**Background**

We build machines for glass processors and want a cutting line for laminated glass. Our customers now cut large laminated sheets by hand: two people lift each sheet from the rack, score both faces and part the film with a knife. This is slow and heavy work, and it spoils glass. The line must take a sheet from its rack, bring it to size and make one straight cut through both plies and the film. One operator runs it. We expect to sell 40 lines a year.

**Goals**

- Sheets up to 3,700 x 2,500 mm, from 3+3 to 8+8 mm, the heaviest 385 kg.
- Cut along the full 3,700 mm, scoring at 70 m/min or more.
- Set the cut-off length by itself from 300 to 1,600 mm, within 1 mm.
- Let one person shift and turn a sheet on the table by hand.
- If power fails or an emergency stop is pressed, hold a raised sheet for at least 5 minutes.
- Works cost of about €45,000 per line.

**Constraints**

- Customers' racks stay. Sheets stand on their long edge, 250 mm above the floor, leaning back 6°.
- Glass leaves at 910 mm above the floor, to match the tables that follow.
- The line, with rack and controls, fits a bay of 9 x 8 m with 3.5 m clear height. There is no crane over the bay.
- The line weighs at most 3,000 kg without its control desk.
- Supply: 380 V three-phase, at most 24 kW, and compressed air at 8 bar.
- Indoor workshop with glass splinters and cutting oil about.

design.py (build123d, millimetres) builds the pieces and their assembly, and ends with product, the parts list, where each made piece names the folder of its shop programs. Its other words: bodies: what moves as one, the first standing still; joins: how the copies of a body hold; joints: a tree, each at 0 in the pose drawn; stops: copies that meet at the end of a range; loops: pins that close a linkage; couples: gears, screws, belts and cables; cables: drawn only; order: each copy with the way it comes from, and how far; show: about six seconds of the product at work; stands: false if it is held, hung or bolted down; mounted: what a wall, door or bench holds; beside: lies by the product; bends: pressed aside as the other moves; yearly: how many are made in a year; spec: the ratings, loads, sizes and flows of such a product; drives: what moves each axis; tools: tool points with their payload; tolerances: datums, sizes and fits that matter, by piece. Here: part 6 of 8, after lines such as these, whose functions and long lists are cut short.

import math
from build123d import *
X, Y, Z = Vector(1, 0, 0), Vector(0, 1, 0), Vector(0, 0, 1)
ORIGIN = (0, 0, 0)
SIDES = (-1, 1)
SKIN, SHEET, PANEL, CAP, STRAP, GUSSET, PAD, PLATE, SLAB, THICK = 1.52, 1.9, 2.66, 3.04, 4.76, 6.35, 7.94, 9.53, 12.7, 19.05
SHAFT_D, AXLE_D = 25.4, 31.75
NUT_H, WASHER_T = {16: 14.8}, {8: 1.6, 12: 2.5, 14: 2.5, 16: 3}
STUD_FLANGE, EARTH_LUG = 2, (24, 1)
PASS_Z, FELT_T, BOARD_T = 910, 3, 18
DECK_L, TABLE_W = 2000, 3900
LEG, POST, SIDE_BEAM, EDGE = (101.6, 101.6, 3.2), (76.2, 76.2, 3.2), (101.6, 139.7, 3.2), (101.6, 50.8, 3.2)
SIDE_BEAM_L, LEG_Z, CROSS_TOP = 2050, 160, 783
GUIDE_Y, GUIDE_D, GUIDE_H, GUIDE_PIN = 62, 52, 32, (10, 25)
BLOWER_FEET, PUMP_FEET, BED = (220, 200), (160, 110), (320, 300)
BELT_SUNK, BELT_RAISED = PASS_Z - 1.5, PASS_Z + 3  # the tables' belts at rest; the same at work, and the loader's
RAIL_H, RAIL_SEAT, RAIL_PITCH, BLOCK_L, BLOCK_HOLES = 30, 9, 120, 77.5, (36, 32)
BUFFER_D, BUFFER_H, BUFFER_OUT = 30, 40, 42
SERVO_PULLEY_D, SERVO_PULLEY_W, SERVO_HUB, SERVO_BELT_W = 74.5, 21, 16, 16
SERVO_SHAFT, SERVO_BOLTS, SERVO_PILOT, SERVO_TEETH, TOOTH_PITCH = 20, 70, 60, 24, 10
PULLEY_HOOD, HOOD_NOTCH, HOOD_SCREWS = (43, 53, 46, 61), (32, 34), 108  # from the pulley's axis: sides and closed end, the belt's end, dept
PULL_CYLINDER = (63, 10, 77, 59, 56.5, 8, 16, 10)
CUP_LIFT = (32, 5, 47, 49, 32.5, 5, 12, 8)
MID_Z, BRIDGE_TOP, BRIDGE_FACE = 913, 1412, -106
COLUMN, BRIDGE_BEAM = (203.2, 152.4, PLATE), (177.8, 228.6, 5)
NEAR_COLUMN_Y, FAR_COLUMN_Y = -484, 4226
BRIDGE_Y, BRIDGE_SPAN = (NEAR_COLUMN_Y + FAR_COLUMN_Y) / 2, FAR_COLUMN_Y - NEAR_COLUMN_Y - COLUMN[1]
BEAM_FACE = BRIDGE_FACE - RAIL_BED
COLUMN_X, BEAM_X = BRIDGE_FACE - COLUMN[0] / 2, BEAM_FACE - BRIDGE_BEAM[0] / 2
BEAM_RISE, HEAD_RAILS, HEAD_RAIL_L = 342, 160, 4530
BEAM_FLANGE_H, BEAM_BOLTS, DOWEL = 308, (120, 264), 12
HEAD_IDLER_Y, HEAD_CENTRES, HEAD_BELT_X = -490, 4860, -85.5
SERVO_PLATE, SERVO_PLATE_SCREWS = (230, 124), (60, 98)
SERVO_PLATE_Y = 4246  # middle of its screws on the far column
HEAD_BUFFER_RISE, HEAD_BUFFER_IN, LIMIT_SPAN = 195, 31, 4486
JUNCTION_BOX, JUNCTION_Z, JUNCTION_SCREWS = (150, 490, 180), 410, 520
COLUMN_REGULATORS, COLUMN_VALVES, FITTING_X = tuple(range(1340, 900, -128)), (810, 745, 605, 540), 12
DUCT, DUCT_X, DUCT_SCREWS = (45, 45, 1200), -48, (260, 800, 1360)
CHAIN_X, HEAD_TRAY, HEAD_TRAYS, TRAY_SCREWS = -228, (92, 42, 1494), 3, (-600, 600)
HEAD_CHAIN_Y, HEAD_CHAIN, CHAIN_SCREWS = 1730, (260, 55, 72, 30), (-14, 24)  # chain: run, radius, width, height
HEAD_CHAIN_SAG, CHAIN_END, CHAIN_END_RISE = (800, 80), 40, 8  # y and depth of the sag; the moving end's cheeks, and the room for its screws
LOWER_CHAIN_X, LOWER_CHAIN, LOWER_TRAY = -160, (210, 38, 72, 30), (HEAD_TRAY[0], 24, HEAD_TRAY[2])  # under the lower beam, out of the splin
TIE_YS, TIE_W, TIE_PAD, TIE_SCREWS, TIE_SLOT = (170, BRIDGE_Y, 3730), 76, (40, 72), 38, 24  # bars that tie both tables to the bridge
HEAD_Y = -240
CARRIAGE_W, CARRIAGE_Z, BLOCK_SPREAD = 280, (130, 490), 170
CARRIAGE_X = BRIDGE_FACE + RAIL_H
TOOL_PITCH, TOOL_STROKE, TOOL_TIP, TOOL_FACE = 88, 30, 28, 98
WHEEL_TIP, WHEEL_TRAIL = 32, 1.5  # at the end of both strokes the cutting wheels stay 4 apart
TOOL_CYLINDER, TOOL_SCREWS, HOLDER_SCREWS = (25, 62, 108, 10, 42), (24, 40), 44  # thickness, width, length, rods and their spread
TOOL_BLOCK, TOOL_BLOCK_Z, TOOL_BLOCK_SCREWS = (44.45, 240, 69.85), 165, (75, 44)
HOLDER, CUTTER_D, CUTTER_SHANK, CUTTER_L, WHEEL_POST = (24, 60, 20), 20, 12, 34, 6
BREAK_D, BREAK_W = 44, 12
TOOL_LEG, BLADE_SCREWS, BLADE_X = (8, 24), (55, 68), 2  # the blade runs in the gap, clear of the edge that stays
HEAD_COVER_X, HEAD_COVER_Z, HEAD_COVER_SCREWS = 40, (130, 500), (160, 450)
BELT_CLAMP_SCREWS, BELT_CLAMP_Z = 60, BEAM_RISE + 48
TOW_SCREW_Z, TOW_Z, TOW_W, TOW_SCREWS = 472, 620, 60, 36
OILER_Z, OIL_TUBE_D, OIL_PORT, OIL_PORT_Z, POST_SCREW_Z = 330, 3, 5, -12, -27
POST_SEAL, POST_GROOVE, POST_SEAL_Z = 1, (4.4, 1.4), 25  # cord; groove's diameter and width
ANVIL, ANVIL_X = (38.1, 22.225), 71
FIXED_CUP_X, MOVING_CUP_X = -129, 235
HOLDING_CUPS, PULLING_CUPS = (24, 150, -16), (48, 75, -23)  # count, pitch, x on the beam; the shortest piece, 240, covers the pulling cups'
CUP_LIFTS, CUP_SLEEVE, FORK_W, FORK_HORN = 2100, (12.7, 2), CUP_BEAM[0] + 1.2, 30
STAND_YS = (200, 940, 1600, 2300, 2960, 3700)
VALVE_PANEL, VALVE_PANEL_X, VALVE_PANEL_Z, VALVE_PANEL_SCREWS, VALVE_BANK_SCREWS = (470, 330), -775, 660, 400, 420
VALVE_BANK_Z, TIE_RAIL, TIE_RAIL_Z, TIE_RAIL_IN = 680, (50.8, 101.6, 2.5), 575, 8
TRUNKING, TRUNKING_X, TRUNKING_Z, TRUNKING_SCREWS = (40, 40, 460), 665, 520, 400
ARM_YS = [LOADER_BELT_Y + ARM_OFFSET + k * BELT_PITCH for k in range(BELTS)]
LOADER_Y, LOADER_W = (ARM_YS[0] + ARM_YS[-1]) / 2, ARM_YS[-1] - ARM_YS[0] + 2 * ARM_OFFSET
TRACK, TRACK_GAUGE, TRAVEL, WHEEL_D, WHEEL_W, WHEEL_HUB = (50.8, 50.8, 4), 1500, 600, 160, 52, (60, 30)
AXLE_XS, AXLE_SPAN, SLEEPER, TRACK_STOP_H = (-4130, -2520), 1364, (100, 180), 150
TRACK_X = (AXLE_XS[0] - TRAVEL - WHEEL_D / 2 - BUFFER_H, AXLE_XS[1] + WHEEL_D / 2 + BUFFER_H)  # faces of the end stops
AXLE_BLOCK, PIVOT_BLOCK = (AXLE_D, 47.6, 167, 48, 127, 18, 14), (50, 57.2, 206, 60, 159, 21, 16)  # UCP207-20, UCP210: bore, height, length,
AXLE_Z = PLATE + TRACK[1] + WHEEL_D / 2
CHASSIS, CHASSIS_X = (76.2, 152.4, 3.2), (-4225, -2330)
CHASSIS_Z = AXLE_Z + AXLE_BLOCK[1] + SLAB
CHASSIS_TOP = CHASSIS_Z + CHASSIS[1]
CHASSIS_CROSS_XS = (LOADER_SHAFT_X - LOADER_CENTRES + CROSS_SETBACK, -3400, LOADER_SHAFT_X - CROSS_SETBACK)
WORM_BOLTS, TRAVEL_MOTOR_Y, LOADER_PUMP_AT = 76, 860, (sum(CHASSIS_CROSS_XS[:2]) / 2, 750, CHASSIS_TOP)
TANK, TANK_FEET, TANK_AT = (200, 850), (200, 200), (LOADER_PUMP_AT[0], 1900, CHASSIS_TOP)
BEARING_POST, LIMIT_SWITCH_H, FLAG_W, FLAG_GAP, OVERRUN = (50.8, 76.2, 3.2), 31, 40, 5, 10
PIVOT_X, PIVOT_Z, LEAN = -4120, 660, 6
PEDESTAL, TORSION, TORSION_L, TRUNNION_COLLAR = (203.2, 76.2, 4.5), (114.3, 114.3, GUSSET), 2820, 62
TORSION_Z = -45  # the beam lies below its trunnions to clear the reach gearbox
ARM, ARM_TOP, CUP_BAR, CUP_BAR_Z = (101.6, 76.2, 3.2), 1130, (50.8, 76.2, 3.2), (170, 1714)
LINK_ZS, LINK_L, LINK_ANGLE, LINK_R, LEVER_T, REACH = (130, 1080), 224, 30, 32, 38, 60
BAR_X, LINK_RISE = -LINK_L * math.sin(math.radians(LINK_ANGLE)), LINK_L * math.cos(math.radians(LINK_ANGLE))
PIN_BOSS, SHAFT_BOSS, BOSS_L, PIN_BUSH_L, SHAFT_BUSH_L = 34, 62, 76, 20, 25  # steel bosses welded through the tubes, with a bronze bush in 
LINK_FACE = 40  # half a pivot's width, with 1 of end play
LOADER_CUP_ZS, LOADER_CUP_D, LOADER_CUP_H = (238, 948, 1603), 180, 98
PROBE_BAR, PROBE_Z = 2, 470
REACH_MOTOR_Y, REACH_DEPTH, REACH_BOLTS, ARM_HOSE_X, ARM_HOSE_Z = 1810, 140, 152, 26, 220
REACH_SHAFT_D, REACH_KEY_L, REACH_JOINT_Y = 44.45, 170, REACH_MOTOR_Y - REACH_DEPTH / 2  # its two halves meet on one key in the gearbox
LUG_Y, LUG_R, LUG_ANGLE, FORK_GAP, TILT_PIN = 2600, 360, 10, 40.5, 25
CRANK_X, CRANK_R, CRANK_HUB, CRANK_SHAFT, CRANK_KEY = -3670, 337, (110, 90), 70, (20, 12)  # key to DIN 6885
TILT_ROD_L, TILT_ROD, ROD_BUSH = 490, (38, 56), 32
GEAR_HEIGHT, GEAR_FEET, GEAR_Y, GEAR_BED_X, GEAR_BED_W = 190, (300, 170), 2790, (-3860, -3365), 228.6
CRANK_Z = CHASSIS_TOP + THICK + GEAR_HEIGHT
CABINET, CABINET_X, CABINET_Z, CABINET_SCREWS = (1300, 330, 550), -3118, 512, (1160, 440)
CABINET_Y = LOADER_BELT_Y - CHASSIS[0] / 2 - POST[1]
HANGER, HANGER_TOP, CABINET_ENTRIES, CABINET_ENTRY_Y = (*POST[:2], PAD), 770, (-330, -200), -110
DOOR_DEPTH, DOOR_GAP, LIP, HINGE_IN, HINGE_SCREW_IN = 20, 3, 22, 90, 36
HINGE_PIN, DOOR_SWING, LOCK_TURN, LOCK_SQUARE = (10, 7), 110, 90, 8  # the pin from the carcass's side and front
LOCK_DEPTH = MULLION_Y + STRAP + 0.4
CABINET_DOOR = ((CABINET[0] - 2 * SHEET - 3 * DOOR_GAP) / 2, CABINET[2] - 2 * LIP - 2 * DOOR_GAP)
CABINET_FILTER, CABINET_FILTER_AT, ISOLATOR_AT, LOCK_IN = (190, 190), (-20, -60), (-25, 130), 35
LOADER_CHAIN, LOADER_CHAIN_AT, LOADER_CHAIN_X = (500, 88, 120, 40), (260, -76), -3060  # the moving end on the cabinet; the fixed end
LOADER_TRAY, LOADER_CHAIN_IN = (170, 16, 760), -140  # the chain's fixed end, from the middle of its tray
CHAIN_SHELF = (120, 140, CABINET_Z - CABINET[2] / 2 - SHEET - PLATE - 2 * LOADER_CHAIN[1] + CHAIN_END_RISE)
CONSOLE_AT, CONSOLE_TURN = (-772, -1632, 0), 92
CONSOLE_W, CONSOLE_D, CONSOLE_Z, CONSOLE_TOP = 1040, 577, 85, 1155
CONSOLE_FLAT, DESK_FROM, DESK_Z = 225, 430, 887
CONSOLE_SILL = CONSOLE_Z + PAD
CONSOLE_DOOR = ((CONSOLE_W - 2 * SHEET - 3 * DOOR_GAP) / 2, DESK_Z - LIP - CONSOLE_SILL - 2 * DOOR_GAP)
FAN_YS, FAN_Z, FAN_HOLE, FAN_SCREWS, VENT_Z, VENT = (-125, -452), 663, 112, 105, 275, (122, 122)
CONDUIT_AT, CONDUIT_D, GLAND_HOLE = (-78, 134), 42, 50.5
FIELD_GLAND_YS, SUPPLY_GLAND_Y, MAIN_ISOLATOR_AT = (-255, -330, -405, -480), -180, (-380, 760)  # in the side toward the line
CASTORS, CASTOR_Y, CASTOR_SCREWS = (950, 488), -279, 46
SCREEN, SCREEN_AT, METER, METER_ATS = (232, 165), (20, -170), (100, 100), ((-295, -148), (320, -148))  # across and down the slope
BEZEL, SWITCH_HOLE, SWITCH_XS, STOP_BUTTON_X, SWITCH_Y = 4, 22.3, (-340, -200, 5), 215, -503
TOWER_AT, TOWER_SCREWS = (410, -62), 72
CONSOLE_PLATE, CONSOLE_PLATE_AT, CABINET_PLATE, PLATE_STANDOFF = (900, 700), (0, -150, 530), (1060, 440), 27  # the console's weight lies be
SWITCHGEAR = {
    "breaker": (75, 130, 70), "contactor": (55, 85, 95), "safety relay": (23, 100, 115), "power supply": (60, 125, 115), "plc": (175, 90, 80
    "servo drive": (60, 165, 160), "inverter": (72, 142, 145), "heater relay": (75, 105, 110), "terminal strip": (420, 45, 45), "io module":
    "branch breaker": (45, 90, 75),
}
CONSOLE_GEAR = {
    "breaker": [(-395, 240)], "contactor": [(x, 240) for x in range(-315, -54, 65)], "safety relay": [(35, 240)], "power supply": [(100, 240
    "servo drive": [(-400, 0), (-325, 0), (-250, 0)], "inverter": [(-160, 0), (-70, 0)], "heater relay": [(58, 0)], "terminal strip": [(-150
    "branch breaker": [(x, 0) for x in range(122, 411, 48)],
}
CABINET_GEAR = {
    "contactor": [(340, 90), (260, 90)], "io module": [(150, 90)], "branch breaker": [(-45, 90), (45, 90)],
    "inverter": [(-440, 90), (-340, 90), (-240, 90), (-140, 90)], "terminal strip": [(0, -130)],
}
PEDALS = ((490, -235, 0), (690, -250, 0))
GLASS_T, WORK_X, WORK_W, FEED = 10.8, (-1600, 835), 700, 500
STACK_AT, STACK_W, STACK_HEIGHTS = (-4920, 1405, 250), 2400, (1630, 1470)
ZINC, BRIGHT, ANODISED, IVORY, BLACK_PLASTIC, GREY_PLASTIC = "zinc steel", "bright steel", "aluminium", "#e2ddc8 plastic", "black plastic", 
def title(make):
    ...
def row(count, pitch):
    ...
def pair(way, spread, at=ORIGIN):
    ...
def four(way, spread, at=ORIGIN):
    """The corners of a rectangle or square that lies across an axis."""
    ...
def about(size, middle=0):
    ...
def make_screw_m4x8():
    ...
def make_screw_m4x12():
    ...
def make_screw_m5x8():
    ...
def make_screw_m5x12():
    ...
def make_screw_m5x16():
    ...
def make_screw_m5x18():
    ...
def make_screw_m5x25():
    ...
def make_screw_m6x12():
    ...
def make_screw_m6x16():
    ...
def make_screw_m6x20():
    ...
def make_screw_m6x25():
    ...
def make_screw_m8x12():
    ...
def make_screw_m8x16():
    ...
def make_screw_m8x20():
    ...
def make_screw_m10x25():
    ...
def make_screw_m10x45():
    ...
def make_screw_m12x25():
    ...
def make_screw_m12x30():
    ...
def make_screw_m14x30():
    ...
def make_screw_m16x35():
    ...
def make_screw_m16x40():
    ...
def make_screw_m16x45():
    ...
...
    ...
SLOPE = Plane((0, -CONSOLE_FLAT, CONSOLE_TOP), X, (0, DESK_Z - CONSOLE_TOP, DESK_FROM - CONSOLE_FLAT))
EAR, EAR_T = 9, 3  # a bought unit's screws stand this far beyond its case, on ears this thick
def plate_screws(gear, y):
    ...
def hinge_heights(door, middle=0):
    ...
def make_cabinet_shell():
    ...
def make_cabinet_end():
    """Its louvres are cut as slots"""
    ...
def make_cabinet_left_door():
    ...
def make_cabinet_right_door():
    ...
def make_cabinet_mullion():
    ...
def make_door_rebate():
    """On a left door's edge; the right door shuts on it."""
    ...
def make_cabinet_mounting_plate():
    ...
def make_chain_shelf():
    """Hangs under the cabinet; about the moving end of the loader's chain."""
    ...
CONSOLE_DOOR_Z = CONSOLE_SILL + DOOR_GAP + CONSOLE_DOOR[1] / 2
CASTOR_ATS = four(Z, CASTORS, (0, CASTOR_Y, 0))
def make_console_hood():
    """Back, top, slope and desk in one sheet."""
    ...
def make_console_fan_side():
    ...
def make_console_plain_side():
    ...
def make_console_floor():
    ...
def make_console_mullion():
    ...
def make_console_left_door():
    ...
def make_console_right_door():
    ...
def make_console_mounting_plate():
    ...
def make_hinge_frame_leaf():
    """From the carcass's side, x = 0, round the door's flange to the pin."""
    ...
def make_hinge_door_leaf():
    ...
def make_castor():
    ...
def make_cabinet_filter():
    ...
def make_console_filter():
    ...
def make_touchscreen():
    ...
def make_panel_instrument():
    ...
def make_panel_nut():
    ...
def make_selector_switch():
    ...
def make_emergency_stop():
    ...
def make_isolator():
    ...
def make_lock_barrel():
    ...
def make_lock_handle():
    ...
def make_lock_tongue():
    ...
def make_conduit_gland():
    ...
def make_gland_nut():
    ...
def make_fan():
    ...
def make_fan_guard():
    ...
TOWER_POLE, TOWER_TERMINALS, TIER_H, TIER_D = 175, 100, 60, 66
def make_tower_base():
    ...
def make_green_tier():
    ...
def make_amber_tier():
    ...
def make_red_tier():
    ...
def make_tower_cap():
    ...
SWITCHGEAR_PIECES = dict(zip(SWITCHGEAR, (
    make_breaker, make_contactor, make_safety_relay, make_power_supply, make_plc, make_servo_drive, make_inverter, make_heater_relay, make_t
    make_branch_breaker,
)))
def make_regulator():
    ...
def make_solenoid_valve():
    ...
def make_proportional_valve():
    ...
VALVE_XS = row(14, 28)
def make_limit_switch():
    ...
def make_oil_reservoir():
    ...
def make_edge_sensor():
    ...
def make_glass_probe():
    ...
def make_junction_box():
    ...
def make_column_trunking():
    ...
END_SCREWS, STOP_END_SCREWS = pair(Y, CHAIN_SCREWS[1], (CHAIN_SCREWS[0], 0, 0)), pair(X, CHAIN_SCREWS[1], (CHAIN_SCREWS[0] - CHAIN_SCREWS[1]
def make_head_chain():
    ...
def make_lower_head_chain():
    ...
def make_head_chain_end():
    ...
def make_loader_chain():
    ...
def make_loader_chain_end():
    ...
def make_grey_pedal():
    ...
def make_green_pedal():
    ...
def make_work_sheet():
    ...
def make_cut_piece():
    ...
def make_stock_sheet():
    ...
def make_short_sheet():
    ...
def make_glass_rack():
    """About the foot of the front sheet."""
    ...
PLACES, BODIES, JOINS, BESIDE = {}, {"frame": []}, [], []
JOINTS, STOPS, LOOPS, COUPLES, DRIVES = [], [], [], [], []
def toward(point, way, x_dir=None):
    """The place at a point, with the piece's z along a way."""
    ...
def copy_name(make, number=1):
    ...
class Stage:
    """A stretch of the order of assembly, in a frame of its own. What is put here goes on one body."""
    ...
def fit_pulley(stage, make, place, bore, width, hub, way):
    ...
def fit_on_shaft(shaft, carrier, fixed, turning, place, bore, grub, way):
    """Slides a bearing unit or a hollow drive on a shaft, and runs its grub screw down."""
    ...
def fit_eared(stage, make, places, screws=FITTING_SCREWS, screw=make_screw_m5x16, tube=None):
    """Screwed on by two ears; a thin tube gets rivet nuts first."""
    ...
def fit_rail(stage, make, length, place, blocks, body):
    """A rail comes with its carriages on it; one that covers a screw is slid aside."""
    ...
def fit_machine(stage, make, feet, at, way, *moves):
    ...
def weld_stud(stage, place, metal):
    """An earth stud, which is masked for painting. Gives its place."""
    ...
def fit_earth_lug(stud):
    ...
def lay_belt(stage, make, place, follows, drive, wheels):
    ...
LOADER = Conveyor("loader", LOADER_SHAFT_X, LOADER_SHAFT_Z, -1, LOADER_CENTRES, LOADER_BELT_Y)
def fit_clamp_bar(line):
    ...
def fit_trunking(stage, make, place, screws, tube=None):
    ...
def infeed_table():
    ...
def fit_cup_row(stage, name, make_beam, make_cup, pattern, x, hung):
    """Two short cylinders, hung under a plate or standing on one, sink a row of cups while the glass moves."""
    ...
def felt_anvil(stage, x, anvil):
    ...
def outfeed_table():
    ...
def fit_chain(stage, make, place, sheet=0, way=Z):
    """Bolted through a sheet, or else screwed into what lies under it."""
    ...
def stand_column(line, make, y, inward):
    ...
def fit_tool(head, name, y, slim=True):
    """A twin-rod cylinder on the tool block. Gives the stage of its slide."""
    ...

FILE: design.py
def fit_head(line, name, s, buffers):
    """Rails, belt drive and head on the upper (s = 1) or the lower beam."""
    body, level = f"{name} head", MID_Z + s * BEAM_RISE
    for z in row(2, HEAD_RAILS):
        seat = toward((BRIDGE_FACE, BRIDGE_Y, level + z), X)
        fit_rail(line, make_head_rail, HEAD_RAIL_L, seat, [HEAD_Y - BRIDGE_Y + y for y in row(2, BLOCK_SPREAD)], body)
    fit_eared(line, make_limit_switch, [toward(p, X, Z) for p in pair(Y, LIMIT_SPAN, (BEAM_FACE, BRIDGE_Y, level))], screw=make_screw_m5x8)

    far = line.at(toward((BRIDGE_FACE, HEAD_IDLER_Y + HEAD_CENTRES, level), X, -Z))
    output = far.at(body=f"{name} drive pulley")
    line.put(make_servo_plate, Pos(far.frame.position), way=X)
    line.screw(make_screw_m8x16, four(X, SERVO_PLATE_SCREWS, (BRIDGE_FACE + GUSSET, SERVO_PLATE_Y, level)), X)
    by = far.put(make_head_servo, way=-Z) + output.put(make_head_servo_shaft, way=None)
    far.screw(make_screw_m6x16, four(Z, SERVO_BOLTS, (0, 0, GUSSET)), Z)
    pulley = fit_pulley(output, make_servo_pulley, Pos(0, 0, HEAD_BELT_X - BRIDGE_FACE), SERVO_SHAFT, SERVO_PULLEY_W, SERVO_HUB, Z)
    output.joint("hinge", line.body, Z)
    near = line.at(toward((HEAD_BELT_X, HEAD_IDLER_Y, level), X))
    wheel = near.at(body=f"{name} idler")
    near.put(make_head_idler_sleeve)
    idler = wheel.put(make_head_idler, way=None)
    near.screw(make_screw_m10x45, [(0, 0, 11.5)], Z)
    wheel.joint("hinge", line.body, Z)
    belt = lay_belt(near, make_head_belt, Location(), wheel.body, output.body, idler + pulley)

    place = Pos(0, HEAD_Y, MID_Z) * Rot(90 - 90 * s, 0, 0)
    carriage = line.at(body=body)
    clear = HEAD_BUFFER_IN + BUFFER_H + CARRIAGE_W / 2 + SKIN
    span = (NEAR_COLUMN_Y + clear - HEAD_Y, FAR_COLUMN_Y - clear - HEAD_Y)
    carriage.joint("slide", line.body, Y, (BRIDGE_FACE + 15, HEAD_Y, level), span)
    head = line.aside(place, body)
    head.put(make_carriage_plate)
    head.put(make_tool_block, way=X)
    head.screw(make_screw_m6x25, four(X, TOOL_BLOCK_SCREWS, (CARRIAGE_X, 0, TOOL_BLOCK_Z)), -X)
    clamp = head.put(make_belt_clamp, way=-X)
    head.screw(make_screw_m6x25, pair(Y, BELT_CLAMP_SCREWS, (CARRIAGE_FACE, 0, BELT_CLAMP_Z)), X)
    fit_eared(head, make_oil_reservoir, [toward((CARRIAGE_FACE, 0, OILER_Z), X, Y * s)], screw=make_screw_m5x12)  # filler up on both heads

    cutter = fit_tool(head, f"{name} cutter", TOOL_YS[1])
    cutter.put(make_cutter_holder, Pos(0, 0, TOOL_FACE), way=-Z)
    cutter.screw(make_screw_m5x25, pair(Y, HOLDER_SCREWS, (0, 0, TOOL_FACE - HOLDER[2])), -Z)
    cutter.put(make_cutter_body, Pos(0, 0, TOOL_FACE - HOLDER[2]), way=-Z)
    cutter.screw(make_set_screw_m6x6, [(CUTTER_SHANK / 2 + GRUB_L - 0.015, 0, TOOL_FACE - HOLDER[2] / 2)], X)
    cutter.screw(make_oil_fitting, [(0, CUTTER_D / 2, TOOL_FACE - HOLDER[2] + OIL_PORT_Z)], Y)
    post = cutter.aside(Pos(0, 0, WHEEL_TIP))
    swivel = post.at(Rot(0, 0, 90 - 90 * s), f"{name} wheel swivel")
    post.put(make_wheel_post)
    swivel.put(make_cutting_wheel, way=None)
    post.put(make_post_seal, Pos(0, 0, POST_SEAL_Z))
    cutter.bring(f"{name} wheel post", post, -Z, 60)
    swivel.joint("hinge", cutter.body, Z, (0, 0, 9))
    cutter.screw(make_set_screw_m4x6, [(WHEEL_POST / 2 + GRUB_L - 0.01, 0, TOOL_FACE - HOLDER[2] + POST_SCREW_Z)], X)
    flange_screws = pair(Y, HOLDER_SCREWS, (0, 0, TOOL_FACE - HOLDER_FLANGE))
    breaker = fit_tool(head, f"{name} breaker", TOOL_YS[0], slim=False)  # the two rollers lie on opposite sides of the cutters
    breaker.put(make_roller_holder, way=-Z)
    breaker.screw(make_screw_m5x16, flange_screws, -Z)
    roller = breaker.at(toward((0, 0, BREAK_Z), X), f"{name} break roller")
    breaker.screw(make_break_roller_ring, [(0, 0, BREAK_Z)], X)
    roller.put(make_break_roller, way=None)
    roller.joint("hinge", breaker.body, Z)
    breaker.screw(make_screw_m8x20, [(BREAK_W / 2, 0, BREAK_Z)], X)
    if s > 0:
        knife = fit_tool(head, "film blade", TOOL_YS[2])
        knife.put(make_blade_holder, way=-Z)
        knife.screw(make_screw_m5x16, flange_screws, -Z)
        knife.put(make_film_blade, Pos(BLADE_X, 0, 0), way=X)
        knife.screw(make_screw_m4x8, [(BLADE_X + BLADE_T / 2, 0, z) for z in BLADE_SCREWS], X)
        fit_eared(head, make_edge_sensor, [toward(EDGE_SENSOR_AT, Y, -Z)], screw=make_screw_m5x12)
    line.bring(body, head, X)
    head = line.at(place, body)
    head.screw(make_screw_m5x18, [p for at in HEAD_BLOCKS for p in four(X, BLOCK_HOLES, at)], X)
    make_arm, chain_x, tow_z = (make_tow_arm, CHAIN_X, TOW_Z) if s > 0 else (make_lower_tow_arm, LOWER_CHAIN_X, LOWER_TOW_Z)
    tow = head.aside()
    tow.put(make_arm)
    fit_chain(tow, make_head_chain_end, toward((chain_x, -s * CHAIN_SCREWS[0], tow_z - CAP * (s > 0)), Z * -s, Y * s), CAP)  # both hang under their arms
    head.bring(f"{name} tow arm", tow, X)
    head.by_way_of(Y * -s * (CHAIN_END + 5), X * 300)
    head.screw(make_screw_m6x16, pair(Y, TOW_SCREWS, (CARRIAGE_FACE + CAP, 0, TOW_SCREW_Z)), X)
    cover = head.put(make_head_cover, way=X)
    for side in SIDES:
        head.screw(make_button_screw_m5x10, [(CARRIAGE_X + SLAB / 2, side * (CARRIAGE_W / 2 + SKIN), z) for z in HEAD_COVER_SCREWS], Y * side)
    COUPLES.append({"follows": output.body, "drive": body, "ratio": -s * 360 / (SERVO_TEETH * TOOTH_PITCH), "between": pulley + clamp, "belt": belt[0]})
    carriage.drive(by, 290, 870, 1333)
    for end, buffer in zip(span, buffers):
        carriage.stop(end, cover + [buffer])
    for at in (toward((BRIDGE_FACE, HEAD_IDLER_Y, level), X), toward((BRIDGE_FACE + GUSSET, HEAD_IDLER_Y + HEAD_CENTRES, level), X, -Y)):
        hood = line.at(at)
        hood.put(make_pulley_hood)
        hood.screw(make_button_screw_m5x10, pair(Y, HOOD_SCREWS, (0, 0, SKIN)), Z)


def build_bridge(line):
    lower_buffers, upper_buffers = zip(stand_column(line, make_near_column, NEAR_COLUMN_Y, 1), stand_column(line, make_far_column, FAR_COLUMN_Y, -1))
    for name, s in (("lower", -1), ("upper", 1)):
        middle = Vector(BEAM_X, BRIDGE_Y, MID_Z + s * BEAM_RISE)
        girder = line.aside()
        beam = girder.put(make_bridge_beam, Pos(middle))
        for end in SIDES:
            girder.put(make_beam_flange, Pos(middle + Y * end * (BRIDGE_SPAN - SLAB) / 2), way=Y * end, weld=beam)
        girder.screw(make_head_rail_bed, pair(Z, HEAD_RAILS, (BRIDGE_FACE, BRIDGE_Y, middle.Z)), X, weld=beam)
        if s < 0:
            ties = []
            for y in TIE_YS:
                hanger = girder.put(make_tie_hanger, Pos(BEAM_X - BRIDGE_BEAM[0] / 2, y, middle.Z - BRIDGE_BEAM[1] / 2), way=-Z, weld=beam)
                ties += girder.put(make_table_tie, Pos(0, y, TIE_Z), way=-Z, weld=hanger)
            tray = []
            for y, tie in zip(TRAY_YS, ties):
                tray = girder.put(make_lower_chain_tray, Pos(LOWER_CHAIN_X, BRIDGE_Y + y, TIE_Z + SLAB) * Rot(0, 0, 90), way=X, weld=[tie] + tray)
            stands = girder.put(make_anvil_stand, *[Pos(FIXED_CUP_X, y, FORK_TOP) for y in STAND_YS], weld=beam)
            for y, stand in zip(about(CUP_LIFTS, TABLE_W / 2), (stands[1], stands[-2])):
                girder.put(make_cup_lift_seat, Pos(FIXED_CUP_X, y, CUP_CARRIAGE_Z - CUP_LIFT[3]), weld=[stand])
            felt_anvil(girder, -ANVIL_X, girder.put(make_anvil, Pos(-ANVIL_X, TABLE_W / 2, ANVIL_Z), weld=stands))
            fit_cup_row(girder, "holding cups", make_fixed_cup_beam, make_holding_cup, HOLDING_CUPS, FIXED_CUP_X, False)
            chain = girder.at(Pos(LOWER_CHAIN_X, HEAD_CHAIN_Y, LOWER_CHAIN_Z) * Rot(0, 0, 90))
            chain.put(make_lower_head_chain)
            girder.by_way_of(Z * (LOWER_TRAY[1] + 2), X * 300)
            chain.screw(make_screw_m4x12, pair(Y, CHAIN_SCREWS[1], (CHAIN_SCREWS[0], 0, -SHEET)), -Z)
            chain.screw(make_lock_nut_m4, pair(Y, CHAIN_SCREWS[1], (CHAIN_SCREWS[0], 0, EAR_T)), Z)
            girder.by_way_of(Z * 40, X * 300)
        line.bring(f"{name} beam", girder, X)
        for end in SIDES:
            face = middle + Y * end * (BRIDGE_SPAN / 2 - SLAB)
            line.screw(make_screw_m10x25, four(Y, BEAM_BOLTS, face), Y * -end)
            line.screw(make_dowel, pair(Z, BEAM_BOLTS[1], face + Y * end * 23), Y * -end, 60, press=[copy_name(make_far_column if end > 0 else make_near_column)])
    top = MID_Z + BEAM_RISE + BRIDGE_BEAM[1] / 2
    for y in TRAY_YS:
        line.put(make_head_chain_tray, Pos(CHAIN_X, BRIDGE_Y + y, top) * Rot(0, 0, 90))
    line.screw(make_button_screw_m5x10, [(CHAIN_X, BRIDGE_Y + tray + y, top + SHEET) for tray in TRAY_YS for y in TRAY_SCREWS], Z)
    fit_chain(line, make_head_chain, Pos(CHAIN_X, HEAD_CHAIN_Y, top + SHEET) * Rot(0, 0, 90))
    fit_head(line, "upper", 1, upper_buffers)
    fit_head(line, "lower", -1, lower_buffers)
    front = NEAR_COLUMN_Y - COLUMN[1] / 2
    for make, heights in ((make_regulator, COLUMN_REGULATORS), (make_solenoid_valve, COLUMN_VALVES[::2]), (make_proportional_valve, COLUMN_VALVES[1::2])):
        fit_eared(line, make, [toward((COLUMN_X + FITTING_X, front, z), -Y) for z in heights], screw=make_screw_m5x12)
    fit_trunking(line, make_column_trunking, toward((COLUMN_X + DUCT_X, front, DUCT_SCREWS[1]), -Y, Z), [z - DUCT_SCREWS[1] for z in DUCT_SCREWS])
    back = Vector(COLUMN_X - COLUMN[0] / 2, NEAR_COLUMN_Y, JUNCTION_Z)
    line.screw(make_junction_box, [back], -X)
    line.screw(make_screw_m6x12, pair(Z, JUNCTION_SCREWS, back - X * EAR_T), -X)


def fit_panel_part(stage, make, place, panel):
    seat = stage.at(place)
    seat.put(make)
    seat.screw(make_gland_nut if make is make_conduit_gland else make_panel_nut, [(0, 0, -panel)], -Z)
    return seat


def fit_switchgear(plate, gear):
    for kind, places in gear.items():
        plate.put(SWITCHGEAR_PIECES[kind], *[Pos(x, -PLATE_STANDOFF, z) for x, z in places], way=-Y)
        if kind == "terminal strip":
            plate.by_way_of(Y * -60, X * (-260 - places[0][0]), Y * -600)
    plate.screw(make_screw_m4x8, plate_screws(gear, -PLATE_STANDOFF - EAR_T), -Y)


def fit_lock(leaf, name, at):
    """Gives the stage of the handle."""
    seat = leaf.at(toward(at, -Y))
    handle = seat.at(body=name)
    lock = seat.put(make_lock_barrel) + handle.put(make_lock_handle, way=None)
    seat.screw(make_panel_nut, [(0, 0, -SKIN)], -Z)
    handle.joint("hinge", leaf.body, Z, span=(0, LOCK_TURN), holds_by=lock)
    return handle


def hang_doors(front, name, doors, size, width, filtered):
    """Two doors in the opening of a carcass. The lock holds the right one, and that holds the left one."""
    for s, make in zip(SIDES, doors):
        door = front.aside(body=f"{name} {'left' if s < 0 else 'right'} door")
        leaf = door.at(Pos(s * (size[0] + DOOR_GAP) / 2, 0, 0))
        skin, side = leaf.put(make), s * (width / 2 - SHEET)
        for z in hinge_heights(size):
            place = Pos(side, 0, z) * Rot(0, 90 + 90 * s, 0)
            door.put(make_hinge_door_leaf, place, way=Y, weld=skin)
            door.at(body=front.body).put(make_hinge_frame_leaf, place, way=None)
        if s < 0:
            door.put(make_door_rebate, way=Y, weld=skin)
        fit_earth_lug(weld_stud(door, toward((side - s * 160, SKIN, hinge_heights(size)[0] - 45), Y, X * s), skin))
        if filtered:
            leaf.screw(make_cabinet_filter, [(CABINET_FILTER_AT[0], 0, CABINET_FILTER_AT[1])], -Y, snap=skin)
        if s > 0:
            handle = fit_lock(leaf, f"{name} lock", (LOCK_IN - size[0] / 2, 0, 0))
        if s > 0 and filtered:
            fit_panel_part(leaf, make_isolator, toward((ISOLATOR_AT[0], 0, ISOLATOR_AT[1]), -Y), SKIN)
        front.bring(door.body, door, -Y)
        front.screw(make_button_screw_m5x10, [(s * width / 2, HINGE_SCREW_IN, z) for z in hinge_heights(size)], X * s)
        first = {f"{name} lock": LOCK_TURN} | ({f"{name} right door": DOOR_SWING} if s < 0 else {})
        door.joint("hinge", front.body, Z * s, (side - s * HINGE_PIN[0], HINGE_PIN[1], hinge_heights(size)[0]), (0, DOOR_SWING), holds_by="hand", after=first)
    inside = Stage(handle.body, handle.frame, front.steps)
    for make, place in ((make_lock_tongue, Pos(0, 0, -LOCK_DEPTH)), (make_button_screw_m6x10, toward((0, 0, -LOCK_DEPTH - CAP), -Z))):
        inside.put(make, place)
        front.by_way_of(Y * 25, X * -150, Y * -120)
        front.steps[-1]["aside"] = dict.fromkeys(BODIES[f"{name} left door"], front.way(Y * -200))


CABINET_PLACE = Pos(CABINET_X, CABINET_Y, CABINET_Z)
CHAIN_SHELF_AT = Vector(*LOADER_CHAIN_AT, -CABINET[2] / 2 - CHAIN_SHELF[2])
LOADER_CHAIN_FOOT = Vector(LOADER_CHAIN_X, CABINET_Y + LOADER_CHAIN_AT[1], SHEET + PLATE)


def fit_cabinet(trolley):
    box = trolley.aside(CABINET_PLACE)
    shell = box.put(make_cabinet_shell)
    box.put(make_cabinet_mounting_plate, way=-Y, weld=shell)
    box.put(make_cabinet_mullion, Pos(0, -CABINET[1], SHEET - CABINET[2] / 2), way=X, travel=700, weld=shell)
    for s in SIDES:
        box.put(make_cabinet_end, Pos(s * (CABINET[0] - SHEET) / 2, 0, 0), way=X * s, weld=shell)
    box.put(make_chain_shelf, Pos(CHAIN_SHELF_AT), way=-Z, weld=shell)
    fit_earth_lug(weld_stud(box, toward((300, CABINET_ENTRY_Y, SHEET - CABINET[2] / 2), Z, -X), shell))
    fit_chain(box, make_loader_chain_end, Pos(CHAIN_SHELF_AT), CAP, -Y)
    for x in CABINET_ENTRIES:
        fit_panel_part(box, make_conduit_gland, toward((x, CABINET_ENTRY_Y, -CABINET[2] / 2), -Z), SHEET)
    fit_switchgear(box, CABINET_GEAR)
    trolley.bring("loader cabinet", box, -Y)
    box = trolley.at(CABINET_PLACE)
    box.screw(make_screw_m8x12, four(Y, CABINET_SCREWS, (0, -SHEET, 0)), -Y)
    hang_doors(box.at(Pos(0, -CABINET[1], 0)), "cabinet", (make_cabinet_left_door, make_cabinet_right_door), CABINET_DOOR, CABINET[0], True)


ARMS_PLACE = Pos(PIVOT_X, 0, PIVOT_Z) * Rot(0, -LEAN, 0)


def fit_pivot(stage, make_boss, make_bush, at, tube):
    """Welds a boss through a tube and presses a bush into each end."""
    sleeve = stage.screw(make_boss, [at], Y, BOSS_L + 15, weld=tube)
    for s, end in zip(SIDES, pair(Y, BOSS_L, at)):
        stage.screw(make_bush, [end], Y * s, press=sleeve)


def tilting_arms(trolley):
    arms = trolley.aside(ARMS_PLACE, "loader tilt")
    arms.joint("hinge", trolley.body, Y, (0, LOADER_Y, 0), (0, 90 + LEAN))
    beam = arms.put(make_torsion_beam, Pos(0, LOADER_Y, TORSION_Z))
    arms.put(make_tilt_lug, *[Pos(p) for p in pair(Y, FORK_GAP + SLAB, (0, LUG_Y, 0))], way=Y, weld=beam)
    for s in SIDES:
        end = toward((0, LOADER_Y + s * TORSION_L / 2, 0), Y * s, X * -s)
        arms.put(make_trunnion, end, way=Y * s, weld=arms.put(make_torsion_beam_end, end, way=Y * s, weld=beam))
    tubes = arms.put(make_tilt_arm, *[Pos(0, y, 0) for y in ARM_YS], weld=beam)
    for y, tube in zip(ARM_YS, tubes):
        arms.put(make_arm_gusset, *[Pos(at) for at in pair(Y, ARM[1] + GUSSET, (0, y, 0))], weld=[tube] + beam)
    motor_at = Vector(0, REACH_MOTOR_Y, LINK_ZS[0])
    arms.put(make_reach_torque_plate, Pos(0, REACH_MOTOR_Y, 0), weld=beam)
    caps = [arms.put(make_arm_cap, Pos(0, y, ARM_TOP), weld=[tube]) for y, tube in zip(ARM_YS, tubes)]
    for y, tube, cap in zip(ARM_YS, tubes, caps):
        fit_pivot(arms, make_shaft_boss, make_shaft_bush, (0, y, LINK_ZS[0]), [tube])
        fit_pivot(arms, make_pin_boss, make_pin_bush, (0, y, LINK_ZS[1]), [tube])
        arms.screw(make_grommet, [(ARM[0] / 2, y, ARM_HOSE_Z)], X, snap=[tube])
        arms.screw(make_grommet, [(ARM_HOSE_X, y, ARM_TOP + CAP)], Z, snap=cap)

    levers = arms.at(Pos(0, 0, LINK_ZS[0]) * Rot(0, -LINK_ANGLE, 0), "loader reach")
    by = arms.put(make_reach_gearmotor, toward(motor_at, Y, Z), way=-Y) + levers.put(make_reach_gearmotor_sleeve, toward((0, REACH_MOTOR_Y, 0), Y, Z), way=None)
    arms.by_way_of(Y * -60, Z * 1200)
    arms.screw(make_screw_m12x30, four(Y, REACH_BOLTS, motor_at + Y * SLAB), Y)
    levers.put(make_reach_key, toward((0, REACH_JOINT_Y, 0), Z, Y))
    levers.by_way_of(Y * 230, Z * 300)
    hubs = levers.put(make_reach_lever, *[Pos(0, y - LINK_FACE, 0) for y in ARM_YS])
    levers.put(make_near_reach_shaft, way=-Y)
    levers.put(make_far_reach_shaft, way=Y)
    levers.put(make_lever_key, *[toward((0, y, 0), Z, Y) for y in LEVER_YS])
    levers.steps[-1]["aside"] = dict.fromkeys(hubs, levers.way(Y * -45))  # each lever then slides over its key, up to its arm
    levers.screw(make_set_screw_m8x10, [(0, y, -REACH_SHAFT_D / 2 - 10) for y in LEVER_YS], -Z)
    levers.screw(make_set_screw_m8x10, [(REACH_SHAFT_D / 2 + 10, REACH_MOTOR_Y + y, 0) for y in REACH_GRUBS], X)
    levers.joint("hinge", arms.body, -Y, (0, LOADER_Y, 0), (0, REACH))
    levers.drive(by, 1250, 1900, 14, brake=True)
    for k, y in enumerate(ARM_YS, 1):
        bar = arms.aside(Pos(BAR_X, y, 0), f"cup bar {k}")
        tube = bar.put(make_cup_bar)
        for z, way in zip(CUP_BAR_Z, (-Z, Z)):
            bar.put(make_bar_cap, toward((0, 0, z), way, Y), way=way, weld=tube)
        for z in LINK_ZS:
            fit_pivot(bar, make_pin_boss, make_pin_bush, (0, 0, z + LINK_RISE), tube)
        bar.screw(make_loader_cup, [(-CUP_BAR[0] / 2, 0, z) for z in LOADER_CUP_ZS], -X)
        bar.screw(make_lock_nut_m16, [(CUP_BAR[0] / 2, 0, z) for z in LOADER_CUP_ZS], X)
        if k == PROBE_BAR:
            fit_eared(bar, make_glass_probe, [toward(PROBE_AT, -X, Z)], tube=tube)
        arms.bring(bar.body, bar, -X)
        bar.joint("hinge", levers.body, Y, (0, 0, LINK_ZS[0] + LINK_RISE))
        levers.screw(make_lever_pin, [(0, y - LINK_FACE + 80, LINK_L)], Y, 115)
        links = arms.at(Pos(0, y - 0.2, LINK_ZS[1]) * Rot(0, -LINK_ANGLE, 0), f"upper links {k}")  # they float in their end play
        for s, make in zip(SIDES, (make_tapped_link, make_plain_link)):
            links.put(make, Pos(0, s * (LINK_FACE + PLATE / 2), 0), way=X)
        links.screw(make_link_pin, [(0, 90 - LINK_FACE, z) for z in (0, LINK_L)], Y, 140)
        links.screw(make_thin_nut_m16, [(0, -LINK_FACE - PLATE, z) for z in (0, LINK_L)], -Y)
        links.joint("hinge", arms.body, -Y)
        LOOPS.append({"between": [links.body, bar.body], "at": links.point((0, 0, LINK_L)), "axis": list(Y)})
    for s in SIDES:
        place = Rot(0, LEAN, 0) * toward((0, LOADER_Y + s * LOADER_W / 2, 0), Y * s, X * -s)
        fit_on_shaft(arms, trolley.body, make_pivot_bearing, make_pivot_bearing_ring, place, PIVOT_BLOCK[0] - 0.02, BLOCK_GRUB, Y * s)
    return arms


def fit_tilt_drive(trolley):
    """A crank and rod tilt the arms. They gain most with the arms flat, where the sheet weighs most on them."""
    centre, lug = Vector(CRANK_X, LUG_Y, CRANK_Z), (ARMS_PLACE * Pos(LUG_PIN + Y * LUG_Y)).position
    apart = (lug - centre).length
    spread = math.degrees(math.acos((apart**2 + CRANK_R**2 - TILT_ROD_L**2) / (2 * apart * CRANK_R)))
    throw = (lug - centre).normalized().rotate(Axis.Y, spread)
    pin = centre + throw * CRANK_R

    unit = trolley.aside()
    crank = unit.at(toward(centre, throw, Y.cross(throw)), "tilt crank")
    by = unit.put(make_tilt_gearmotor, Pos(CRANK_X, GEAR_Y, CRANK_Z)) + crank.put(make_tilt_gearmotor_shaft, Pos(0, GEAR_Y - LUG_Y, 0), way=None)
    weldment = crank.aside()
    hub = weldment.put(make_crank_hub, toward(ORIGIN, Y, Z))
    for s in SIDES:
        weldment.put(make_crank_cheek, Pos(0, s * (FORK_GAP + SLAB) / 2, 0), way=Y * s, weld=hub)
    unit.bring("crank", weldment, -Y)
    crank.screw(make_crank_washer, [(0, -CRANK_HUB[1] / 2, 0)], -Y)
    crank.screw(make_screw_m16x35, [(0, -CRANK_HUB[1] / 2 - PLATE, 0)], -Y)
    trolley.bring("tilt drive", unit)
    trolley.screw(make_screw_m16x45, four(Z, GEAR_FEET, (CRANK_X, GEAR_Y, CHASSIS_TOP + THICK + 25)), Z)
    crank.joint("hinge", trolley.body, Y, (0, GEAR_Y - LUG_Y - 60, 0))

    along = (lug - pin).normalized()
    rod = trolley.aside(toward(pin, along, Y.cross(along)), "tilt rod")
    rod.screw(make_rod_bush, [ORIGIN, (0, 0, TILT_ROD_L)], Y, press=rod.put(make_tilt_rod))
    trolley.bring(rod.body, rod)
    rod.joint("hinge", crank.body, Y)
    for at, body in ((pin, crank.body), (lug, "loader tilt")):
        fork = trolley.at(toward(at - Y * (FORK_GAP / 2 + SLAB), -Y), body)
        fork.put(make_tilt_pin, travel=120)
        fork.screw(make_washer_m16, [(0, 0, -TILT_GRIP)], -Z)
        fork.screw(make_lock_nut_m16, [(0, 0, -TILT_GRIP - WASHER_T[16])], -Z)
    LOOPS.append({"between": [rod.body, "loader tilt"], "at": list(lug), "axis": list(Y)})
    trolley.at(body="loader tilt").drive(by, 4900, 7400, 10, brake=True)  # upright; the linkage gives 1.7 times that or more where the load is greatest

def build_loader(line):
    track_ys, axle_ys, side_ys = (about(span, LOADER_Y) for span in (TRACK_GAUGE, AXLE_SPAN, LOADER_W))
    rails, stops = [], []
    for y, name in zip(track_ys, ("near", "far")):
        track = line.aside(Pos(sum(TRACK_X) / 2, y, 0))
        length = TRACK_X[1] - TRACK_X[0]
        rails += track.put(make_floor_rail, Pos(0, 0, PLATE + TRACK[1] / 2))
        track.put(make_sleeper, *[Pos(x, 0, 0) for x in row(4, (length - 2 * SLEEPER[0]) / 3)], way=-Z, weld=rails[-1:])
        track.put(make_rail_stop, *[Pos(x, 0, PLATE) for x in row(2, length + PLATE)], weld=rails[-1:])
        if name == "far":
            track.put(make_track_flag, *[Pos(CHASSIS_CROSS_XS[1] - x - sum(TRACK_X) / 2, 0, 0) for x in (0, TRAVEL - OVERRUN)], weld=rails[-1:])
        for s in SIDES:
            stops += track.screw(make_buffer, [(s * length / 2, 0, AXLE_Z)], X * -s)
        line.bring(f"{name} floor rail", track)

    trolley = line.aside(body="loader travel")
    trolley.joint("slide", line.body, -X, (AXLE_XS[0], LOADER_Y, AXLE_Z), (0, TRAVEL), lifts_off=True)
    level = CHASSIS_Z + CHASSIS[1] / 2
    sides = trolley.put(make_chassis_side, *[Pos(sum(CHASSIS_X) / 2, y, level) for y in side_ys])
    crosses = trolley.put(make_chassis_cross_beam, *[Pos(x, LOADER_Y, level) for x in CHASSIS_CROSS_XS], weld=sides)
    for y, side in zip(side_ys, sides):
        for s, x in zip(SIDES, CHASSIS_X):
            trolley.screw(make_chassis_cap, [(x, y, level)], X * s, weld=[side])
        trolley.put(make_pivot_pad, Pos(PIVOT_X, y, PEDESTAL_TOP), weld=trolley.put(make_pivot_pedestal, Pos(PIVOT_X, y, CHASSIS_TOP), weld=[side]))
    for y in axle_ys:
        beams = []
        for k, make in enumerate((make_front_wheel_beam, make_middle_wheel_beam, make_rear_wheel_beam)):
            beams += trolley.put(make, Pos(sum(WHEEL_BEAM_XS[k]) / 2, y, level), weld=crosses[max(k - 1, 0):k + 1])
        trolley.screw(make_chassis_cap, [(CHASSIS_X[0], y, level)], -X, weld=beams[:1])
        for x, beam in zip(AXLE_XS, beams[::2]):
            trolley.put(make_axle_pad, Pos(x, y, CHASSIS_Z - SLAB), way=-Z, weld=[beam])

    def capped_post(make, cap, x, y, foot, top, under):
        post = trolley.put(make, Pos(x, y, foot), weld=[under])
        trolley.put(cap, Pos(x, y, top), weld=post)
        return post[0]

    def posts(x, ys, cross):
        return [capped_post(make_conveyor_post, make_post_cap, x, y, CHASSIS_TOP, CROSS_TOP, sides[0] if y == side_ys[0] else cross) for y in ys]

    for x in about(CABINET_SCREWS[0], CABINET_X):
        capped_post(make_cabinet_hanger, make_hanger_cap, x, CABINET_Y + POST[1] / 2, CHASSIS_Z, HANGER_TOP, sides[0])
    drive_x, idler_x = LOADER.cross_xs
    under_bearings = trolley.put(make_bearing_post, *[Pos(drive_x + (POST[0] - BEARING_POST[0]) / 2, y, CHASSIS_TOP) for y in LOADER.post_ys], weld=crosses[2:])
    for post, place in zip(under_bearings, PLACES[make_bearing_post]):
        trolley.put(make_bar_cap, place * Pos(0, 0, CROSS_TOP - CHASSIS_TOP) * Rot(0, 0, 90), weld=[post])
    under_bearings += posts(drive_x, [LOADER.middle.position.Y], crosses[2])
    LOADER.weld(trolley, make_loader_belt_beam, make_belt_stand, posts(drive_x, LOADER.belt_ys, crosses[2]), posts(idler_x, LOADER.belt_ys, crosses[0]), under_bearings)
    trolley.put(make_gear_bed, Pos(CRANK_X, GEAR_Y, CHASSIS_TOP), weld=crosses[:2])
    trolley.put(make_pump_bed, Pos(LOADER_PUMP_AT), weld=crosses[:2])
    trolley.put(make_tank_bed, Pos(TANK_AT), weld=crosses[:2])
    motor_at = Vector(AXLE_XS[0], TRAVEL_MOTOR_Y, AXLE_Z)
    trolley.put(make_travel_torque_plate, Pos(motor_at), weld=crosses[:1])
    fit_earth_lug(weld_stud(trolley, toward((LOADER_PUMP_AT[0], side_ys[0] + CHASSIS[0] / 2, level), Y, -Z), sides[:1]))

    wheels = []
    for x, make in zip(AXLE_XS, (make_driven_axle, make_trailing_axle)):
        name = title(make).lower()
        axle = trolley.aside(Pos(x, 0, AXLE_Z), name)
        shaft = axle.put(make, Pos(0, LOADER_Y, 0))
        for s, track_y, axle_y in zip(SIDES, track_ys, axle_ys):
            fit_on_shaft(axle, trolley.body, make_axle_bearing, make_axle_bearing_ring, toward((0, axle_y, 0), Y * -s, X * -s), AXLE_D, BLOCK_GRUB, Y * s)
            wheels += axle.put(make_track_wheel, toward((0, track_y, 0), Y * s), way=Y * s)
            axle.screw(make_cross_pin, [(0, track_y + s * WHEEL_PIN_OUT, 0)], Z, press=shaft)
        if x == motor_at.X:
            place = toward((0, TRAVEL_MOTOR_Y, 0), Y)
            by = axle.at(body=trolley.body).put(make_travel_gearmotor, place, way=-Y) + axle.put(make_travel_gearmotor_sleeve, place, way=None)
            axle.screw(make_cross_pin, [(0, TRAVEL_MOTOR_Y + SLEEVE_GRUB, 0)], Z, press=shaft)
        trolley.bring(name, axle, -Z)
        for make, below in ((make_washer_m14, 0), (make_screw_m14x30, WASHER_T[14])):
            trolley.screw(make, [p for y in axle_ys for p in pair(X, AXLE_BLOCK[4], (x, y, CHASSIS_Z - SLAB - AXLE_BLOCK[5] - below))], -Z)
        axle.joint("hinge", trolley.body, -Y, (0, LOADER_Y, 0))
        COUPLES.append({"follows": name, "drive": trolley.body, "between": [wheels[-2], rails[0]], "friction": True})
    trolley.screw(make_screw_m10x25, four(Y, WORM_BOLTS, motor_at + Y * PLATE), Y)
    trolley.drive(by, 800, 800, 190, brake=True)  # the inverter limits the motor's 1600 N to what the wheels grip unladen
    fit_eared(trolley, make_limit_switch, [toward((CHASSIS_CROSS_XS[1], track_ys[1], CHASSIS_Z), -Z, Y)], tube=crosses[1:2])
    trolley.stop(0, [wheels[2], stops[1]])
    trolley.stop(TRAVEL, [wheels[0], stops[0]])

    fit_machine(trolley, make_vacuum_pump, PUMP_FEET, LOADER_PUMP_AT, Z)
    fit_machine(trolley, make_vacuum_tank, TANK_FEET, TANK_AT, Z, Z * 40, Y * 2000)
    LOADER.fit(trolley, make_loader_belt, make_belt_pulley, make_belt_idler, make_belt_idler_axle)
    trolley.bring("tilting arms", tilting_arms(trolley))
    trolley.screw(make_screw_m16x40, [p for y in side_ys for p in pair(X, PIVOT_BLOCK[4], (PIVOT_X, y, PEDESTAL_TOP + THICK + PIVOT_BLOCK[5]))], Z)
    fit_tilt_drive(trolley)
    fit_cabinet(trolley)
    tray = line.put(make_loader_chain_tray, Pos(LOADER_CHAIN_FOOT.X - LOADER_CHAIN_IN, LOADER_CHAIN_FOOT.Y, 0))
    line.put(make_chain_pad, Pos(LOADER_CHAIN_FOOT + X * CHAIN_SCREWS[0] - Z * PLATE), weld=tray)
    line.bring("loader", trolley)
    chain = line.at(Pos(LOADER_CHAIN_FOOT))
    chain.put(make_loader_chain)
    line.by_way_of(X * 90, Z * 6, Y * -600)
    chain.screw(make_screw_m5x12, [at + Z * EAR_T for at in END_SCREWS], Z)
    line.by_way_of(Z * 60, Y * -600)


CONSOLE_PLACE = Pos(CONSOLE_AT) * Rot(0, 0, CONSOLE_TURN)


def console():
    desk = Stage(frame=CONSOLE_PLACE)
    hood = desk.put(make_console_hood)
    desk.put(make_console_mounting_plate, Pos(CONSOLE_PLATE_AT), way=-Y, weld=hood)
    floor = desk.put(make_console_floor, Pos(0, 0, CONSOLE_Z), way=-Y, weld=hood)
    desk.put(make_console_mullion, Pos(0, -CONSOLE_D, CONSOLE_SILL), way=X, travel=600, weld=hood + floor)
    side = desk.put(make_console_fan_side, Pos((SHEET - CONSOLE_W) / 2, 0, 0), way=-X, weld=hood + floor)
    desk.put(make_console_plain_side, Pos((CONSOLE_W - SHEET) / 2, 0, 0), way=X, weld=hood + floor)
    fit_earth_lug(weld_stud(desk, toward((200, -230, CONSOLE_SILL), Z, -X), floor))
    desk.put(make_castor, *[Pos(at) for at in CASTOR_ATS], way=-Z)
    for make, z, way in ((make_screw_m6x20, CONSOLE_Z - EAR_T, -Z), (make_lock_nut_m6, CONSOLE_SILL, Z)):
        desk.screw(make, [p for at in CASTOR_ATS for p in four(Z, CASTOR_SCREWS, at + Z * z)], way)
    desk.by_way_of(Z * 30, Y * -CONSOLE_D)
    wall = -CONSOLE_W / 2
    fit_panel_part(desk, make_conduit_gland, toward((wall, *CONDUIT_AT), -X), SHEET)
    for y in (*FIELD_GLAND_YS, SUPPLY_GLAND_Y):
        fit_panel_part(desk, make_conduit_gland, toward((-wall, y, CONDUIT_AT[1]), X), SHEET)
    fit_panel_part(desk, make_isolator, toward((-wall, *MAIN_ISOLATOR_AT), X), SHEET)
    desk.screw(make_fan, [(wall + SHEET, y, FAN_Z) for y in FAN_YS], X)
    desk.screw(make_fan_guard, [(wall, y, FAN_Z) for y in FAN_YS], -X)
    desk.screw(make_button_screw_m4x12, [p for y in FAN_YS for p in four(X, FAN_SCREWS, (wall - 2, y, FAN_Z))], -X)
    desk.screw(make_console_filter, [(wall, y, VENT_Z) for y in FAN_YS], -X, snap=side)
    slope = desk.at(SLOPE.location)
    slope.put(make_touchscreen, Pos(SCREEN_AT), snap=hood)
    slope.put(make_panel_instrument, *[Pos(at) for at in METER_ATS], snap=hood)
    for make, x in (*[(make_selector_switch, x) for x in SWITCH_XS], (make_emergency_stop, STOP_BUTTON_X)):
        fit_panel_part(desk, make, Pos(x, SWITCH_Y, DESK_Z), SHEET)
        desk.by_way_of(Z * -110, X * 60, Y * -CONSOLE_D)
    tower = desk.at(Pos(*TOWER_AT, CONSOLE_TOP))
    tower.put(make_tower_base)
    tower.screw(make_screw_m4x12, pair(X, TOWER_SCREWS, (0, 0, 5)), Z)
    tower.screw(make_lock_nut_m4, pair(X, TOWER_SCREWS, (0, 0, -SHEET)), -Z)
    tower.by_way_of(Z * -240, Y * -150, Z * -110, Y * -CONSOLE_D)
    for k, make in enumerate((make_green_tier, make_amber_tier, make_red_tier, make_tower_cap)):
        tower.put(make, Pos(0, 0, TOWER_POLE + k * TIER_H))
    fit_switchgear(desk.at(Pos(CONSOLE_PLATE_AT)), CONSOLE_GEAR)
    hang_doors(desk.at(Pos(0, -CONSOLE_D, CONSOLE_DOOR_Z)), "console", (make_console_left_door, make_console_right_door), CONSOLE_DOOR, CONSOLE_W, False)
    return desk


def build_line():
    line = Stage()
    build_bridge(line)
    line.bring("infeed table", infeed_table(), -X)
    line.bring("outfeed table", outfeed_table(), X)
    for s, x in zip(SIDES, TIE_XS):
        for make, z in ((make_washer_m12, TIE_Z + SLAB), (make_screw_m12x25, TIE_Z + SLAB + WASHER_T[12])):
            line.screw(make, [p for y in TIE_YS for p in pair(Y, TIE_SCREWS, (x, y, z))], Z)
            line.by_way_of(Z * 90, X * s * 300, Y * TABLE_W)
    fit_clamp_bar(line)
    build_loader(line)
    before = {body: len(names) for body, names in BODIES.items()}
    line.bring("console", console(), -Y)
    BESIDE.extend(name for body, names in BODIES.items() for name in names[before.get(body, 0):])
    for make, at in zip((make_grey_pedal, make_green_pedal), PEDALS):
        line.put(make, Pos(at))
    line.put(make_glass_rack, Pos(STACK_AT))
    stack = line.at(Pos(STACK_AT) * Rot(0, -90 - LEAN, 0))
    rack = [copy_name(make_glass_rack)]
    rack += stack.put(make_short_sheet, Pos(0, -25, GLASS_T), way=X, rests=rack)
    stack.put(make_stock_sheet, way=X, rests=rack)
    work = line.at(Pos(WORK_X[0], GUIDE_Y + GUIDE_D / 2 + 0.5 + WORK_W / 2, PASS_Z), "work sheet")
    cut = work.at(Pos(-FEED - WORK_X[0], 0, 0), "cut piece")
    for sheet, make in ((cut, make_cut_piece), (work, make_work_sheet)):
        sheet.put(make)
        sheet.by_way_of(Z * (BELT_RAISED + 1 - PASS_Z), X * -1300)
    cut.joint("slide", line.body, X, span=(0, FEED + PULL_CYLINDER[1]), loose=True)
    work.joint("slide", line.body, X, span=(0, FEED), loose=True, after={cut.body: FEED + PULL_CYLINDER[1]})
    return line.steps


ORDER = build_line()


# ---------------------------------------------------------------- Cables, air tubes and hoses

CABLES = []
FIXED, FREE = Stage(), Stage(None)  # a free corner hangs in the air between two bodies
TUBE_D, LEAD_D, MOTOR_CABLE_D, HOSE_D, EARTH_WIRE = 6, 8, 12, 20, "#7fa82a plastic"
BOX_X, BOX_FACE, BOX_UNDER = COLUMN_X - (COLUMN[0] + JUNCTION_BOX[2]) / 2, NEAR_COLUMN_Y + JUNCTION_BOX[0] / 2 - 2, JUNCTION_Z - JUNCTION_BOX[1] / 2 + 2


def on(make, number=1):
    """The stage of a copy, in the piece's own coordinates."""
    return Stage(next(body for body, names in BODIES.items() if copy_name(make, number) in names), PLACES[make][number - 1])


def route(*items):
    """Corners, each with its body. A stage among the items carries the corners that follow it."""
    stage, corners = FIXED, []
    for item in items:
        if isinstance(item, Stage):
            stage = item
        else:
            corners += item if isinstance(item, list) else [(stage.body, Vector(stage.point(item)))]
    return corners


def parallel(corners, offset):
    """A route that keeps its distance from another round every corner."""
    runs = [(b - a).normalized() for (_, a), (_, b) in zip(corners, corners[1:])]
    shifted = []
    for (body, point), a, b in zip(corners, [runs[0], *runs], [*runs, runs[-1]]):
        offset -= a * (offset.dot(a + b) / a.dot(a + b))
        shifted.append((body, point + offset))
    return shifted


def lay(d, *items, bend=0, tight=0, finish="black rubber"):
    """A cable along a route. Its corners are rounded to four diameters or, past so many tight ones, to a bend, as far as there is room."""
    corners = route(*items)
    legs = [b - a for (_, a), (_, b) in zip(corners, corners[1:])]
    wanted = [0, *[(bend if bend and k >= tight else 4 * d) * math.tan(math.radians(a.get_angle(b)) / 2) for k, (a, b) in enumerate(zip(legs, legs[1:]), 1)], 0]
    room = [min(1, (leg.length - 1) / (a + b + 1e-9)) for leg, a, b in zip(legs, wanted, wanted[1:])]
    through = [(*corners[0], legs[0])]
    for k, (body, point) in enumerate(corners[1:-1]):
        back = wanted[k + 1] * min(room[k:k + 2])
        through += [(body, point + leg.normalized() * s * back, leg) for s, leg in zip(SIDES, legs[k:k + 1 + (back > 0.5)]) if body]
    through.append((*corners[-1], legs[-1]))
    CABLES.append({"d": d, "finish": finish, "through": [[body, [round(v, 2) for v in p], [round(v, 4) for v in way.normalized()]] for body, p, way in through]})


def from_box(lane, z, d, y):
    """Out of the terminal box, down to the floor, and under the infeed table to y; lanes lie side by side."""
    x, floor_x = BOX_X - 70, -600 - 18 * lane
    return route((x, BOX_FACE, z), (x, BOX_FACE + 110, z), (floor_x, -90, d / 2), (floor_x, y, d / 2))


BANK_CIRCUITS = ("film blade", "infeed clamp", "holding cups", "spare", "pulling cups", "heater", "stops")  # two valves each, one for each side of the pistons


def from_bank(circuit, port, to_x):
    """From a valve of the bank, through a slot into the trunking under it, and out at its end."""
    number = BANK_CIRCUITS.index(circuit)
    x, y, z = VALVE_PANEL_X + VALVE_XS[2 * number + port], -PANEL - 11 - 3 * number, TRUNKING_Z - 4 - 7 * port
    return route((x, -PANEL - 14, VALVE_BANK_Z - 29), (x, -PANEL - 14, 620), (x - 14, y, 570), (x - 14, y, z), (to_x, y, z))


def from_valve(number, port):
    """Out of one of a solenoid valve's two work ports."""
    return route(on(make_solenoid_valve, number), (20 * port - 10, -10, 48), (20 * port - 10, -10, 72))


def from_lug(number, *corners):
    return route(on(make_earth_lug, number), (EARTH_LUG[0], 0, 3), (EARTH_LUG[0] + 20, 0, 3), *corners)


def earth_carcass(first_lug, to_strip, x):
    """Carcass, right and left door, each to the strip's earth terminals; the doors' wires loop past their hinges."""
    lay(4, from_lug(first_lug), to_strip(x), finish=EARTH_WIRE)
    for k, s in enumerate((1, -1), 1):
        carcass = Stage(on(make_earth_lug, first_lug).body, on(make_earth_lug, first_lug + k).frame)
        lay(4, from_lug(first_lug + k, (70, 0, 40)), carcass, (70, 0, 130), (70, 0, 200), to_strip(s * (x + 20)), finish=EARTH_WIRE)


def wire_cabinet(plate, gear):
    """A loom from each unit to the terminal strip. Gives the way into the strip from below, at a place along it."""
    (strip_x, strip_z), (strip_w, strip_h, _) = gear["terminal strip"][0], SWITCHGEAR["terminal strip"]
    units = sorted((x, z - SWITCHGEAR[kind][1] / 2) for kind, places in gear.items() if kind != "terminal strip" for x, z in places)
    y, front = -PLATE_STANDOFF - 14, -PLATE_STANDOFF - 175
    for (x, z), to in zip(units, row(len(units), strip_w / len(units))):
        over = [(x, y, z - 40), (x, front, z - 40), (x, front, strip_z + 130)] if z > strip_z + 300 else [(x, y, z - 35)]
        lay(TUBE_D, plate, (x, y, z), *over, (strip_x + to, y, strip_z + 60), (strip_x + to, y, strip_z + strip_h / 2), finish=GREY_PLASTIC)
    return lambda x: route(plate, (strip_x + x, y, strip_z - 85), (strip_x + x, y, strip_z - strip_h / 2))
